Hand-over note after the visit to a gift and cosmetics chain

The customer wants a seasonal lip balm pot that looks like a cupcake and hangs from a bag or key ring on a ball chain. Their buyers are mostly teenagers, who pick it for its looks and then use it every day with a fingertip. They expect to sell 200,000 a year.

What they need:

- It holds 4.5 g of balm, about 5 ml. The balm is oils and wax, poured at about 70 °C.
- The opening is at least 20 mm across, and the balm in a full pot lies no more than 5 mm below the rim.
- Closed, and without its chain, it is 34 to 42 mm across and 37 to 47 mm tall. Smaller gets lost on the display peg, and larger does not fit their carton.
- It has a plump cup under the icing, not a mushroom stalk. The cup makes up at least two fifths of the height.
- Filled and with its chain, it weighs no more than 16 g.
- It hangs icing uppermost, on the No. 3 ball chain (2.4 mm balls, with connector) that their other charms use.
- A snagged chain pulls with 30 N. The pot must stay whole and shut.
- Hands will put up to 0.5 N m of twist between icing and cup. Nothing may come loose.
- No oil in the bag after a day at 45 °C.
- Whatever touches the balm must be allowed for cosmetics.

The price aim is 0.55 euro filled and packed, with the tools paid off in the first season.

We are a cosmetics packaging firm. We have moulding, blow moulding, printing, hot foil, spraying, welding, die cutting, assembly and a filling room. Outside, we use toolmakers and suppliers of tubes, pumps, glass, magnets, springs, board and metal trim.

The designer's answer:

## What the chain does to the pot

The hard case is the snagged chain, 30 N. The pot must hang icing uppermost, so the chain has to hold it well above its centre of mass, which lies about 18 mm up. An eye on the rim of the cup would be level with that, and the pot would hang on its side. The eye therefore goes on the lid, and the closure carries the 30 N.

A snap-on lid that holds 30 N also needs more than 30 N to pull off, on a small smooth pot. A screw thread separates the two: it resists a pull and opens with a twist.

The eye sits on the crown, on the thread's axis. That brings the height to 46.5 mm, half a millimetre inside the limit, and takes the middle of the icing. On the shoulder, 40° from the top, it would give about 42 mm and leave the crown to the icing, but it would need a tilted hole in the lid, and the pot would hang leaning by about 35°.

The shoulder would also put the eye about 15 mm off the thread's axis, so a 30 N snag across the pot would twist the lid with 30 × 15 = 450 N mm, nearly a hand's full 0.5 N m, and could unscrew it. On the crown the chain can pull no more than about 3 mm off the axis, which leaves 30 × 3 = 90 N mm.

## A plump cup with a shallow fill

5 ml is little for a plump cup. Take one thin-walled cup at the smallest outline allowed: 15 mm tall, about 24 mm inside, with a 5.3 mm neck and a 1.3 mm floor. It is 19 mm deep and the balm fills 11 mm, so the surface lies 8 mm down, where 5 mm is allowed. Slimming the cup raises the balm but makes the mushroom. Raising its floor by 3 mm or more would also do, but leaves a hollow foot in view when the pot hangs.

A separate, shallower well inside the cup solves this. Moulded in one with the cup, it leaves a side wall of at least 3.7 mm, which would sink and cool slowly. Filling the space under the well as well would add about 4 g and break the 16 g limit. A double wall cored from below fails too: the cup narrows toward its foot by 1.1 mm a side, which traps the core.

So the base is two polypropylene (PP) mouldings. The cup has a 1.3 mm wall, 29.2 mm across at the foot and 31.4 mm under the band. The inner pot has a 1.2 mm wall and carries the well, the neck and the band round the cup's top. PP is chosen to bear the oils and the 70 °C pour, which tests must confirm, and it is cheap.

The well is 24.2 mm across at the rim and 15 mm deep, with a 5 mm corner radius so that a finger can empty it. It holds 6.4 ml, and 5 ml lies 3 mm below the rim.

## Joining cup and inner pot

The cup's lip, 32.8 mm across, enters the band's bore with 0.1 mm of play a side. It then meets a step that is 0.25 mm tight a side and 1.2 mm high. Ultrasonic welding melts the step until the lip stops against the underside of the deck, and the flash stays inside the band. The weld area is π × 32.8 × 1.2 = 124 mm². A twist of 0.5 N m is 30 N at that radius, so twist and pull each load the weld with about 0.25 MPa.

## A thread that strips off its core

An unscrewing core would allow a deep thread and a glossy ABS lid, but it adds gearing to the tool and time to each shot. The price aim decides against it. The lid is PP, and its thread is pushed off a plain core.

That limits the depth. The lid's ridge is 27.0 mm across and has to pass a 28.2 mm core, a stretch of 1.2 / 27.0 = 4.4%. I take about 5% as the limit for a PP cap. With 0.2 mm of radial play, a depth of 0.6 mm leaves 0.4 mm of overlap a side. Over one turn that is about 34 mm² of flank, so 30 N gives 0.9 MPa.

The thread is single start with a pitch of 2.5 mm, and lets go after 390°. Its lead angle is under 2°, so friction keeps a straight pull from turning the lid.

## Keeping the oil in

The neck's rim presses into a 2 mm disc of closed-cell polyethylene (PE) foam, backed by a shoulder in the lid. The lid's flange lands on the inner pot's deck when the foam is squeezed by 0.65 mm, a third of its thickness. This stop keeps a strong hand from crushing it. The disc is whole, so the eyelet's hole lies outside the sealed room. It is 28.4 mm across in a bore of about 28.1 mm, and the lid's 27.0 mm thread ridge is a second hold.

## The eye

Moulded on the lid, the eye would need a slide in the tool and would have to be PP. The bar over the eye is 1.5 mm thick and 2.4 mm wide. With its edges rounded by 0.6 mm, its section modulus is about 0.74 mm³. It spans 4.85 mm between the middles of the loop's sides. At 30 N it sees 25 MPa if its ends are held stiffly and about 49 MPa if they are free. PP yields near 30 MPa, acetal above 60 MPa. The eyelet is therefore a separate acetal moulding.

Its stem goes through the lid's wall, and its end is melted into a head 6.4 mm across. Two flats on the stem keep the eye from turning. The stem's 8.3 mm² carries 30 N at 3.6 MPa. The opening is 3.3 mm, which passes a painted 2.4 mm ball.

## Icing that leaves the mould

The dome has a 1.6 mm wall. Its wavy flange has one drip, 11 mm wide, which hangs 3.7 mm over the band and gives the thumb a grip. It clears the band by 0.4 mm, and by 0.35 mm where it passes the band's mould seam. A raised zigzag of drizzle, 0.7 mm high, has 1° of draft along the draw. It stays in the lid's colour.

## Making 200,000

All four mouldings are injection moulded in colour. The cup needs only a two-part mould. A 0.6 mm recess in its base hides the clipped sprue. The inner pot needs two split jaws for thread and band, which leave a seam there, while the core forms the sealing rim without one. The lid's mould halves shut on each other inside the eyelet's hole, which lies along the draw. The eyelet parts in the plane of its loop, so eye and flats need no slide. The liner is cut from sheet on a steel-rule die. The chain, 29 balls long, and its connector are bought painted.

## Order of assembly

The inner pot is welded to the cup by a ring horn on the deck, and the balm is poured and sets. On the lid, the eyelet is staked first, through the open mouth; then the liner is pushed in past the thread. The lid is screwed down, the chain is threaded, and its end balls are snapped into the connector.

## Check against the brief

- Fill, balm level and opening: met, with 5 ml in a 6.4 ml well, 3 mm below the rim (5 mm allowed), and 24.2 mm (at least 20 mm).
- Size: met as drawn, 38 mm across over the drip (34 to 42 mm) and 46.5 mm tall over the eye (37 to 47 mm). The tolerances of the stacked mouldings must together stay within the 0.5 mm left.
- Cup's share of the height: met, 20 of 46.5 mm, or 43%, where 40% is asked.
- Mass: met, under 10 g empty with chain plus 4.5 g of balm, under 14.5 g of the 16 g allowed.
- Hanging: met, icing uppermost and upright. The eye passes the No. 3 chain.
- 30 N pull: to be tested. A sideways snag twists the lid with 90 N mm at most, under a fifth of a hand's 0.5 N m, and the test must show that the closed lid's friction holds it. The stresses worked out above are low enough, but a sideways pull on the eye, the dome round the eyelet, the chain and the connector have not been worked out. That must come before release, with the supplier's breaking loads for the last two.
- 0.5 N m twist: to be tested on finished pots. The weld is worked out above, but not the load that hard tightening puts on the thread, which must be known before the moulds are cut.
- 70 °C pour, and oil at 45 °C: to be tested.
- Cosmetics contact: PP and PE come in suitable grades; the papers of the coloured grade and of the foam are still to be checked.
- Price: not costed. Parts, filling and packing must be priced against 0.55 euro, with the tools spread over the first 200,000 pots. The stripped thread, the PP mouldings, the die-cut liner and the single-colour lid serve it.

Weak spots remain. At the worst limits of both mouldings the thread overlap may fall to about 0.25 mm a side, so the two tools must be matched. The lid is 2 mm thick or more beside its thread and at the liner's shoulder, and may sink there. The eyelet is thick where its post meets the collar. If first shots show sinks, these sections must be thinned. The lid has no detent, so only friction keeps it from working loose in a bag. This stays open: if carrying or the snag test turns the lid, a detent must be added between flange and deck.

design.py (build123d, millimetres) builds the pieces and their assembly, and ends with product, the parts list, where each made piece names the folder of its shop programs. Its other words: bodies: what moves as one, the first standing still; joins: how the copies of a body hold; joints: a tree, each at 0 in the pose drawn; holds_by: the pair that keeps a setting, or hand, or load; stops: copies that meet at the end of a range; order: each copy with the way it comes from, and how far; show: about six seconds of the product at work; set: formed after fitting; comes_out: pulls right out; slack: loose by nature, but captive; prop: only held or worked on; in_place: wound, tied or threaded where it sits; yearly: how many are made in a year; spec: the ratings, loads, sizes and flows of such a product; lead: screwed in along its way.

FILE: design.py
"""Lip balm pot shaped like a cupcake: welded base, screw lid, staked eyelet and ball chain."""
from math import radians, tan

from build123d import *


DRAFT = tan(radians(1))
CORNER = 0.3  # small radii inside the mouldings

# Cup, and the band that the inner pot carries round its top
CUP_H = 20
FOOT_R, TOP_R, FOOT_ROUND = 14.6, 15.7, 1.5
BAND_R, BAND_LOW_R, BAND_H, BAND_ROUND = 18, 17.6, 3.7, 0.4
BAND_Z = CUP_H - BAND_H
JAWS_AT, JAW_LINE_W, JAW_LINE_H = -40, 0.15, 0.05  # the seam that the mould's jaws leave across the band
CUP_WALL = 1.3
RECESS_R, RECESS_H, RECESS_RAMP = 10, 0.6, 1.5
STUB_D, STUB_H = 2.2, 0.5  # the most that is left of the sprue, clear of the table

# Ultrasonic shear joint between the cup's lip and the band's bore
LIP_R, LIP_FLARE, FIT = 16.4, 1, 0.1
SHEAR, WELD_H = 0.25, 1.2  # the step in the bore, drawn as moulded, that melts as the lip goes home

# Inner pot and its fill
POT_WALL, NECK_R, NECK_H = 1.2, 13.3, 5.3
WELL_DEPTH, WELL_ROUND, HEADSPACE = 15, 5, 3
DECK_Z = CUP_H - POT_WALL
RIM_Z = CUP_H + NECK_H
WELL_R, WELL_Z = NECK_R - POT_WALL, RIM_Z - WELL_DEPTH

# Thread: single start, right hand, shallow enough for a PP lid to strip off its core
PITCH, THREAD_DEPTH, THREAD_PLAY = 2.5, 0.6, 0.2
RIDGE_ROOT, RIDGE_CREST, ROOTED = 1.25, 0.45, 0.25
THREAD_SPAN, RUN_OUT, THREAD_Z = 360, 15, 0.8
FLANK = (RIDGE_ROOT - RIDGE_CREST) / 2 / THREAD_DEPTH
RIDGE_STEP = (RIDGE_ROOT + RIDGE_CREST) / 2 - FLANK * THREAD_PLAY  # the flanks bear on each other
BORE_R = NECK_R + THREAD_DEPTH + THREAD_PLAY

# Liner, cut oversize so that it grips the bore
LINER_R, LINER_T, SQUEEZE = BORE_R + 0.1, 2, 0.65
SHOULDER_Z, SHOULDER_R = NECK_H + LINER_T - SQUEEZE, WELL_R + CORNER

# Lid: z = 0 is the face that lands on the inner pot's deck
DOME_R, DOME_Z = 16.25, 1
DOME_WALL = 1.6
FLANGE_T, FLANGE_ROUND, FLANGE_BLEND, FLANGE_DRAFT = 1.7, 0.8, 0.4, tan(radians(3))
WAVE_LOW = 16.7
WAVES = [(167, 18), (179, 17.5), (192, WAVE_LOW), (204, 17.6), (215, 19.1), (224, 19.6), (232, 19.7),
         (240, 19.6), (248, 19), (254, 17.6), (262, WAVE_LOW), (272, 17.1), (282, 17.4), (307, WAVE_LOW),
         (332, 17.4), (359, WAVE_LOW), (23, 17.9)]  # bearing, radius
BACK_WAVES = [(47, WAVE_LOW), (71, 17.6), (95, WAVE_LOW), (119, 17.6), (143, WAVE_LOW)]
DRIP_AT, DRIP_W, DRIP_DROP = 232, 11, 3.7
DRIP_PLAY = 0.4
FACING = -45  # the zigzag runs on this bearing, and the eyelet's loop stands along it
RIB_W, RIB_H, RIB_ROUND, RIB_FORK = 1.2, 0.7, 0.35, 0.2
RIB_Z, RIB_DRAFT = 9, 1  # the strokes have their full width at this height, and narrow upward by degrees a side
FRONT_TIPS = [(-9.7, -6.8), (-4.9, -11.2), (2.1, -12.5), (8.6, -9.9), (12.6, -4.4)]
BACK_TIPS = [(-9.5, 7.5), (-3.4, 11), (3.9, 10.5), (10.8, 6)]
BOWS = [0.1, -0.2, 0.1, 0, -0.1, -0.2, 0.4, -0.6]  # how far each stroke of drizzle bends

# Eyelet and its seat: z = 0 is the seat's floor
SEAT_AT = 15.3  # above the dome's centre, on the thread's axis
COLLAR_D, COLLAR_T, COLLAR_ROUND, SEAT_PLAY = 7.6, 1.7, 0.9, 0.15
LOOP_W, LOOP_H, LOOP_T, LOOP_NECK, LOOP_CROWN = 6.4, 10.2, 2.4, 4, 0.5
LOOP_CORNER, LOOP_ROUND, LOOP_BULGE = 1.3, 0.6, 0.2
POST_D, POST_TOP_D, POST_H, POST_FOOT = 4.5, 2.2, 3, 0.6  # the round post that blends the loop into the collar
EYE_W, EYE_H, EYE_Z, EYE_CORNER = 3.3, 3.3, 7.05, 1.1
STEM_D, STEM_FLATS, STEM_PLAY, GRIP, PAD_R = 3.4, 2.8, 0.1, 1.5, 5
HEAD_D, HEAD_H = 6.4, 1.8  # the stem's end, heat staked inside the dome
SEAT = Pos(0, 0, DOME_Z + SEAT_AT) * Rot(0, 0, FACING)

# No. 3 ball chain and connector, as they carry the hanging pot
BALL_D, LINK_D, SEAM, SEAM_TWIST = 2.4, 0.6, 0.06, 100
CLASP_D, CLASP_WALL, CLASP_SLOT, WINDOW_R, WINDOW_DEPTH = 3.3, 0.25, 0.7, 2.6, 1.5
BALLS = [(-4.4, -4.4, 59.3), (-4.4, -4.4, 56.2), (-4.4, -4.4, 53.1), (-4.4, -4.4, 49.9), (-3.8, -3.8, 46.8),
         (-2.2, -2.2, 44.5), (0, 0, 43.7), (2.2, 2.2, 44.5), (3.8, 3.8, 46.8), (4.4, 4.4, 49.9),
         (4.4, 4.4, 53.1), (4.4, 4.4, 56.3), (4.4, 4.4, 59.5), (4.4, 4.4, 62.7), (4.4, 4.4, 65.9),
         (4.4, 4.4, 69.1), (4.4, 4.4, 72.3), (4.4, 4.4, 75.5), (4.4, 4.4, 78.7), (3.8, 3.8, 81.8),
         (2.2, 2.2, 84.1), (0, 0, 84.9), (-2.2, -2.2, 84.1), (-3.8, -3.8, 81.8), (-4.4, -4.4, 78.7),
         (-4.4, -4.4, 75.5), (-4.4, -4.4, 72.4), (-4.4, -4.4, 69.2), (-4.4, -4.4, 66.1)]
IN_EYE = [Vector(ball) for ball in BALLS[5:8]]  # the middle one lies under the eye's bar
CLASP_SPAN = Vector(BALLS[-1]) - Vector(BALLS[0])
CLASP = Plane(Vector(BALLS[0]) + CLASP_SPAN / 2, x_dir=CLASP_SPAN, z_dir=(1, -1, 0)).location
ON_FLOOR = (Align.CENTER, Align.CENTER, Align.MIN)


def corners(sketch, *points):
    """The vertices of a section at the given radii and heights."""
    return [sketch.vertices().sort_by_distance((*point, 0))[0] for point in points]


def thread_ridge(root_r, way, z):
    """One turn of thread with a ramp at each end; way is 1 on a neck and -1 in a bore."""
    def section(angle, depth=THREAD_DEPTH):
        foot, crest, h = root_r - way * ROOTED, root_r + way * depth, z + PITCH * angle / 360
        half = RIDGE_CREST / 2 + (depth + ROOTED) * FLANK
        points = [(foot, h - half), (crest, h - RIDGE_CREST / 2), (crest, h + RIDGE_CREST / 2), (foot, h + half)]
        return Plane.XZ.rotated((0, 0, angle)) * Face(Wire.make_polygon(points))

    with BuildPart() as ridge:
        with BuildLine() as path:
            Helix(PITCH, PITCH * THREAD_SPAN / 360, root_r, center=(0, 0, z))
        sweep(section(0), path.line, is_frenet=True)
        for end, tip in ((0, -RUN_OUT), (THREAD_SPAN, THREAD_SPAN + RUN_OUT)):
            loft([section(end), section(tip, -ROOTED / 2)], ruled=True)
    return ridge.part


def make_cup():
    foot, lip = (FOOT_R, 0), (LIP_R, BAND_Z + LIP_FLARE)
    recess = [(RECESS_R, RECESS_H), (RECESS_R + RECESS_RAMP, 0)]
    floor = [(r, z + CUP_WALL) for r, z in reversed(recess)]
    in_foot, in_top, in_lip = (FOOT_R - CUP_WALL, CUP_WALL), (TOP_R - CUP_WALL, BAND_Z + CORNER), (LIP_R - CUP_WALL, lip[1] + CORNER)
    with BuildPart() as cup:
        with BuildSketch(Plane.XZ) as section:
            # The lip flares out inside the band and ends against the deck
            Polygon((0, RECESS_H), *recess, foot, (TOP_R, BAND_Z), lip, (LIP_R, DECK_Z), (in_lip[0], DECK_Z), in_lip, in_top,
                    in_foot, *floor, (0, RECESS_H + CUP_WALL), align=None)
            fillet(corners(section, foot, *recess, *floor), FOOT_ROUND)
            fillet(corners(section, in_foot, in_top, in_lip, (TOP_R, BAND_Z)), CUP_WALL / 2)
        revolve(axis=Axis.Z)
        with Locations((0, 0, RECESS_H - STUB_H)):
            Cone(STUB_D / 2 - STUB_H * DRAFT, STUB_D / 2, STUB_H, align=ON_FLOOR)
    return cup.part


def make_inner_pot():
    # The band is one with the deck, the threaded neck and the well, which lie under the lid
    floor = (WELL_R - WELL_DEPTH * DRAFT, WELL_Z)
    base = (floor[0] + POT_WALL - POT_WALL * DRAFT, WELL_Z - POT_WALL)
    under_deck = (NECK_R - (RIM_Z - DECK_Z) * DRAFT, DECK_Z)
    step_r, step_z, mouth = LIP_R - SHEAR, DECK_Z - WELD_H, (LIP_R + FIT + BAND_H * DRAFT, BAND_Z)
    band = [(BAND_LOW_R, BAND_Z), (BAND_R, CUP_H)]
    with BuildPart() as pot:
        with BuildSketch(Plane.XZ) as section:
            Polygon((0, base[1]), base, under_deck, (step_r, DECK_Z), (step_r, step_z), (LIP_R + FIT, step_z - CORNER), mouth,
                    *band, (NECK_R, CUP_H), (NECK_R, RIM_Z), (WELL_R, RIM_Z), floor, (0, WELL_Z), align=None)
            fillet(corners(section, floor), WELL_ROUND)
            fillet(corners(section, base), WELL_ROUND + POT_WALL)
            fillet(corners(section, *band), BAND_ROUND)
            fillet(corners(section, (NECK_R, RIM_Z), (WELL_R, RIM_Z), (NECK_R, CUP_H), under_deck, (step_r, DECK_Z), mouth), CORNER)
        revolve(axis=Axis.Z)
        # The jaws' seam, on both sides of the band
        with BuildSketch(Plane.XZ) as seam:
            Polygon((mouth[0] + CORNER, BAND_Z), *[(r + JAW_LINE_H, z) for r, z in band], (mouth[0] + CORNER, CUP_H), align=None)
            fillet(corners(seam, *band), BAND_ROUND)
            mirror(about=Plane.YZ)
        extrude(amount=JAW_LINE_W / 2, both=True)
        add(thread_ridge(NECK_R, 1, CUP_H + THREAD_Z + RIDGE_STEP), rotation=(0, 0, -JAWS_AT))
    return pot.part


def wavy_column():
    """The flange's outline with its draft, carried down past the drip."""
    with BuildPart() as column:
        for z in (-DRIP_DROP - 1, FLANGE_T):
            with BuildSketch(Plane.XY.offset(z)):
                with BuildLine():
                    Spline([Vector(r - z * FLANGE_DRAFT, 0).rotate(Axis.Z, angle) for angle, r in BACK_WAVES + WAVES], periodic=True)
                make_face()
        loft(ruled=True)
    return column.part


def lid_flange():
    """The wavy flange, with the drip that hangs over the band."""
    inside = BAND_R + DRIP_PLAY
    with BuildPart() as flange:
        add(wavy_column())
        fillet(flange.faces().sort_by(Axis.Z)[-1].edges(), FLANGE_ROUND)
        with BuildPart(mode=Mode.INTERSECT):
            with BuildSketch(Plane.YZ.rotated((0, 0, DRIP_AT))):
                Ellipse(DRIP_W / 2, DRIP_DROP)
            extrude(amount=2 * BAND_R)
            Cone(inside + 2 * DRIP_DROP * DRAFT, inside - 2 * DRIP_DROP * DRAFT, 4 * DRIP_DROP, mode=Mode.SUBTRACT)
            Cylinder(2 * BAND_R, 2 * FLANGE_T, align=ON_FLOOR)
    return flange.part


def lid_drizzle():
    """A zigzag rib whose sides are drafted along the draw."""
    tips = [tip for pair in zip(FRONT_TIPS, BACK_TIPS) for tip in pair] + FRONT_TIPS[-1:]
    with BuildPart() as drizzle:
        with BuildSketch(Plane.XY.offset(RIB_Z)) as plan:
            for start, end, bow in zip(tips, tips[1:], BOWS):
                with BuildLine(mode=Mode.PRIVATE) as stroke:
                    SagittaArc(start, end, bow) if bow else Line(start, end)
                SlotArc(stroke.wire(), RIB_W)
            fillet([v for v in plan.vertices() if min(v.distance_to(tip) for tip in tips) > RIB_W], RIB_FORK)
        extrude(amount=DOME_Z + DOME_R + 2 * RIB_H - RIB_Z, taper=RIB_DRAFT)
        with Locations((0, 0, DOME_Z)):
            Sphere(DOME_R + RIB_H, rotation=(90, 0, -90), mode=Mode.INTERSECT)
        fillet(drizzle.faces().filter_by(GeomType.SPHERE).edges(), RIB_ROUND)
    return drizzle.part


def stem_section(play=0):
    """Round, with two flats that keep the eye from turning"""
    with BuildSketch() as section:
        Circle(STEM_D / 2 + play)
        Rectangle(2 * STEM_D, STEM_FLATS + 2 * play, mode=Mode.INTERSECT)
    return section.sketch


def lid_seat():
    """The eyelet's seat, and the chamfered hole for its stem."""
    with BuildPart() as seat:
        for z in (0, COLLAR_T):
            with BuildSketch(Plane.XY.offset(z)):
                Circle(COLLAR_D / 2 + SEAT_PLAY + z * DRAFT)
        loft(ruled=True)
        extrude(stem_section(STEM_PLAY), amount=-GRIP)
        chamfer(seat.faces().filter_by(Axis.Z).sort_by(Axis.Z)[1].inner_wires().edges(), CORNER)
    return SEAT * seat.part


def make_lid():
    taper = SHOULDER_Z * DRAFT / 2
    with BuildPart() as lid:
        with BuildSketch(Plane.XZ):
            with Locations((0, DOME_Z)):
                Circle(DOME_R)
            Rectangle(2 * DOME_R, 2 * DOME_R, align=Align.MIN, mode=Mode.INTERSECT)
        revolve(axis=Axis.Z)
        add(lid_flange())
        fillet(lid.faces().filter_by(GeomType.SPHERE).edges().filter_by_position(Axis.Z, DOME_Z, FLANGE_T + CORNER), FLANGE_BLEND)
        add(lid_drizzle(), rotation=(0, 0, FACING))
        # Hollow: threaded bore, shoulder for the liner, the vault, and a flat for the eyelet's staked head
        with BuildPart(mode=Mode.SUBTRACT):
            with BuildSketch(Plane.XZ) as hollow:
                with Locations((0, DOME_Z)):
                    Circle(DOME_R - DOME_WALL)
                Polygon((0, 0), (SHOULDER_R + SHOULDER_Z * DRAFT, 0), (SHOULDER_R - (DOME_R - SHOULDER_Z) * DRAFT, DOME_R),
                        (0, DOME_R), align=None, mode=Mode.INTERSECT)
                Polygon((0, 0), (BORE_R + taper, 0), (BORE_R - taper, SHOULDER_Z), (0, SHOULDER_Z), align=None)
                fillet(corners(hollow, (BORE_R, SHOULDER_Z)), CORNER)
                fillet(hollow.vertices().sort_by(Axis.Y)[-2], DOME_WALL)
            revolve(axis=Axis.Z)
            with Locations(SEAT * Pos(0, 0, -GRIP)):
                Cylinder(PAD_R, GRIP, align=ON_FLOOR, mode=Mode.SUBTRACT)
        add(lid_seat(), mode=Mode.SUBTRACT)
        add(thread_ridge(BORE_R, -1, THREAD_Z))
    return lid.part


def make_eyelet(stud=0):
    """As staked, or as moulded with a stud of that length in place of the head."""
    foot, corner = (LOOP_NECK / 2, COLLAR_T / 2), (LOOP_W / 2 - LOOP_BULGE, LOOP_H - LOOP_CROWN)
    with BuildPart() as eyelet:
        with BuildSketch(Plane.XZ) as loop:
            with BuildLine():
                Spline(foot, (foot[0], COLLAR_T), (corner[0], EYE_Z - EYE_H / 2), (LOOP_W / 2, EYE_Z), corner)
                mirror(about=Plane.YZ)
                ThreePointArc(corner, (0, LOOP_H), (-corner[0], corner[1]))
                Line(foot, (-foot[0], foot[1]))
            make_face()
            fillet(loop.vertices().group_by(Axis.Y)[-1], LOOP_CORNER)
            with Locations((0, EYE_Z)):
                RectangleRounded(EYE_W, EYE_H, EYE_CORNER, mode=Mode.SUBTRACT)
        extrude(amount=LOOP_T / 2, both=True)
        fillet([edge for edge in eyelet.faces().filter_by(Axis.Y).edges() if edge.center().Z > COLLAR_T], LOOP_ROUND)
        with BuildSketch(Plane.XZ) as collar:
            Polygon((0, 0), (COLLAR_D / 2, 0), (COLLAR_D / 2, COLLAR_T), (POST_D / 2, COLLAR_T),
                    (POST_TOP_D / 2, COLLAR_T + POST_H), (0, COLLAR_T + POST_H), align=None)
            fillet(corners(collar, (COLLAR_D / 2, COLLAR_T)), COLLAR_ROUND)
            fillet(corners(collar, (POST_D / 2, COLLAR_T)), POST_FOOT)
        revolve(axis=Axis.Z)
        # Solid stem, and the head that draws the collar down and closes the hole
        extrude(stem_section(), amount=-GRIP - stud)
        fillet(eyelet.faces().filter_by(Axis.Z).sort_by(Axis.Z)[1].inner_wires().edges(), CORNER)
        if not stud:
            with BuildSketch(Plane.XZ), Locations((0, -GRIP)):
                Ellipse(HEAD_D / 2, HEAD_H)
                Rectangle(HEAD_D, HEAD_D, align=(Align.MIN, Align.MAX), mode=Mode.INTERSECT)
            revolve(axis=Axis.Z)
    return eyelet.part


def make_liner():
    # Closed-cell PE disc that seals the rim, with the lid's thread as a second hold
    with BuildPart() as liner:
        Cylinder(LINER_R, LINER_T, align=ON_FLOOR)
    return liner.part


def make_balm():
    # 5 ml, level
    floor, level = (WELL_R - WELL_DEPTH * DRAFT, 0), WELL_DEPTH - HEADSPACE
    with BuildPart() as balm:
        with BuildSketch(Plane.XZ) as section:
            Polygon((0, 0), floor, (WELL_R - HEADSPACE * DRAFT, level), (0, level), align=None)
            fillet(corners(section, floor), WELL_ROUND)
        revolve(axis=Axis.Z)
    return balm.part


def make_ball_chain():
    # Hollow balls on loose headed links, drawn as one solid
    with BuildPart() as ball:
        Sphere(BALL_D / 2)
        with Locations((-BALL_D * 3 / 4, 0, 0)):
            Box(BALL_D, SEAM, BALL_D, mode=Mode.SUBTRACT)
    centres = [Vector(centre) for centre in BALLS]
    links = [end - start for start, end in zip(centres, centres[1:])]
    with BuildPart() as chain:
        for k, (centre, link) in enumerate(zip(centres, links + links[-1:])):
            add(Plane(centre, z_dir=link) * Rot(0, 0, k * SEAM_TWIST) * ball.part)
        for centre, link in zip(centres, links):
            with Locations(Plane(centre, z_dir=link)):
                Cylinder(LINK_D / 2, link.length, align=ON_FLOOR)
    return chain.part


def make_connector():
    length = CLASP_SPAN.length + CLASP_D
    with BuildPart() as connector:
        with BuildSketch():
            SlotOverall(length, CLASP_D)
            SlotOverall(length - 2 * CLASP_WALL, CLASP_D - 2 * CLASP_WALL, mode=Mode.SUBTRACT)
            split(bisect_by=Plane.XZ)
        revolve(axis=Axis.X)
        # The window takes an end ball in, and the slot leads its link to the cupped end
        with Locations((0, 0, CLASP_D / 2 - WINDOW_DEPTH + WINDOW_R)):
            Cylinder(WINDOW_R, 2 * CLASP_D, rotation=(90, 0, 0), mode=Mode.SUBTRACT)
        Box(2 * length, CLASP_SLOT, CLASP_D, align=ON_FLOOR, mode=Mode.SUBTRACT)
        Cylinder(LINK_D, 2 * length, rotation=(0, 90, 0), mode=Mode.SUBTRACT)
    return connector.part


if __name__ == "__main__":
    closed = Pos(0, 0, CUP_H)
    assembly = Compound(children=[
        Location() * make_cup(),  # Cup-1
        Rot(0, 0, JAWS_AT) * make_inner_pot(),  # Inner pot-1
        Pos(0, 0, WELL_Z) * make_balm(),  # Balm-1
        closed * make_lid(),  # Lid-1
        closed * Pos(0, 0, SHOULDER_Z - LINER_T) * make_liner(),  # Liner-1
        closed * SEAT * make_eyelet(),  # Eyelet-1
        Location() * make_ball_chain(),  # Ball chain-1
        CLASP * make_connector(),  # Connector-1
    ])

EYE_WAY = list(Plane(SEAT).z_dir)
LETS_GO = THREAD_SPAN + 2 * RUN_OUT  # the whole turn that frees the thread
LIFTED = 15 / PITCH * 360
ASIDE = 15
CHAIN = "No. 3 ball chain, 2.4 mm, with connector, painted steel"
product = {
    "name": "Cupcake lip balm pot with ball chain",
    "yearly": 200000,
    "pieces": {
        "Cup": {"folder": "cup", "material": "PP", "finish": "#4e2f1c plastic"},
        "Inner pot": {"folder": "inner_pot", "material": "PP", "finish": "#4e2f1c plastic"},
        "Lid": {"folder": "lid", "material": "PP", "finish": "#6cc6de plastic"},
        "Eyelet": {"folder": "eyelet", "material": "acetal (POM)", "finish": "#5c3a1e plastic", "set": True},
        "Liner": {"folder": "liner", "material": "foam", "finish": "white plastic"},
        "Balm": {"bought": "vanilla lip balm, 4.5 g fill", "material": "wax", "finish": "#f4e6bc plastic", "grams": 4.5, "prop": True},  # soft wax that clings to the well
        "Ball chain": {"bought": CHAIN, "material": "steel", "finish": "#fb7c98 paint", "grams": 0.9},
        "Connector": {"bought": CHAIN, "material": "steel", "finish": "#fb7c98 paint", "grams": 0.15},
    },
    "bodies": {"cup": ["Cup-1", "Inner pot-1", "Balm-1"], "lid": ["Lid-1", "Liner-1", "Eyelet-1"], "chain": ["Ball chain-1", "Connector-1"]},
    "joins": [["Inner pot-1", "Cup-1", "weld"], ["Eyelet-1", "Lid-1", "stake"], ["Liner-1", "Lid-1", "press"]],
    "joints": [
        {"name": "unscrew", "type": "screw", "on": "cup", "moves": "lid", "at": [0, 0, CUP_H], "axis": [0, 0, 1], "pitch": PITCH,
         "range": [0, LIFTED], "comes_out": True, "holds_by": ["Liner-1", "Inner pot-1"]},
        {"name": "swing", "type": "hinge", "on": "lid", "moves": "chain", "at": list(IN_EYE[1]),
         "axis": list((IN_EYE[0] - IN_EYE[2]).normalized()), "slack": True},
    ],
    "stops": [{"joint": "unscrew", "at": 0, "between": ["Lid-1", "Inner pot-1"]}],
    "order": [
        {"put": ["Cup-1"]},
        {"put": ["Inner pot-1"], "from": [0, 0, 1], "travel": 15},  # welded down by a ring horn on the deck
        {"put": ["Balm-1"], "in_place": "poured"},
        {"group": "lid", "steps": [
            {"put": ["Lid-1"]},
            {"put": ["Eyelet-1"], "from": EYE_WAY, "travel": 8},  # heat staked through the lid's mouth
            {"put": ["Liner-1"], "from": [0, 0, -1], "travel": 12}]},
        {"put": ["@lid"], "from": [0, 0, 1], "travel": 10, "lead": PITCH, "at": [0, 0, CUP_H]},
        {"put": ["Ball chain-1", "Connector-1"], "in_place": "threaded"},  # the connector is snapped on after threading
    ],
    "show": [{"move": {"swing": ASIDE}, "seconds": 0.5}, {"move": {"unscrew": LETS_GO}, "seconds": 1.5},
             {"move": {"unscrew": LIFTED}, "seconds": 1.5}, {"move": {"unscrew": LETS_GO}, "seconds": 1},
             {"move": {"unscrew": 0}, "seconds": 1}, {"move": {"swing": 0}, "seconds": 0.5}],
    "spec": {"grams": 9, "loads": [{"on": "Eyelet-1", "newtons": 30, "way": EYE_WAY}, {"joint": "unscrew", "newton_metres": 0.5}]},  # mass without the balm
}
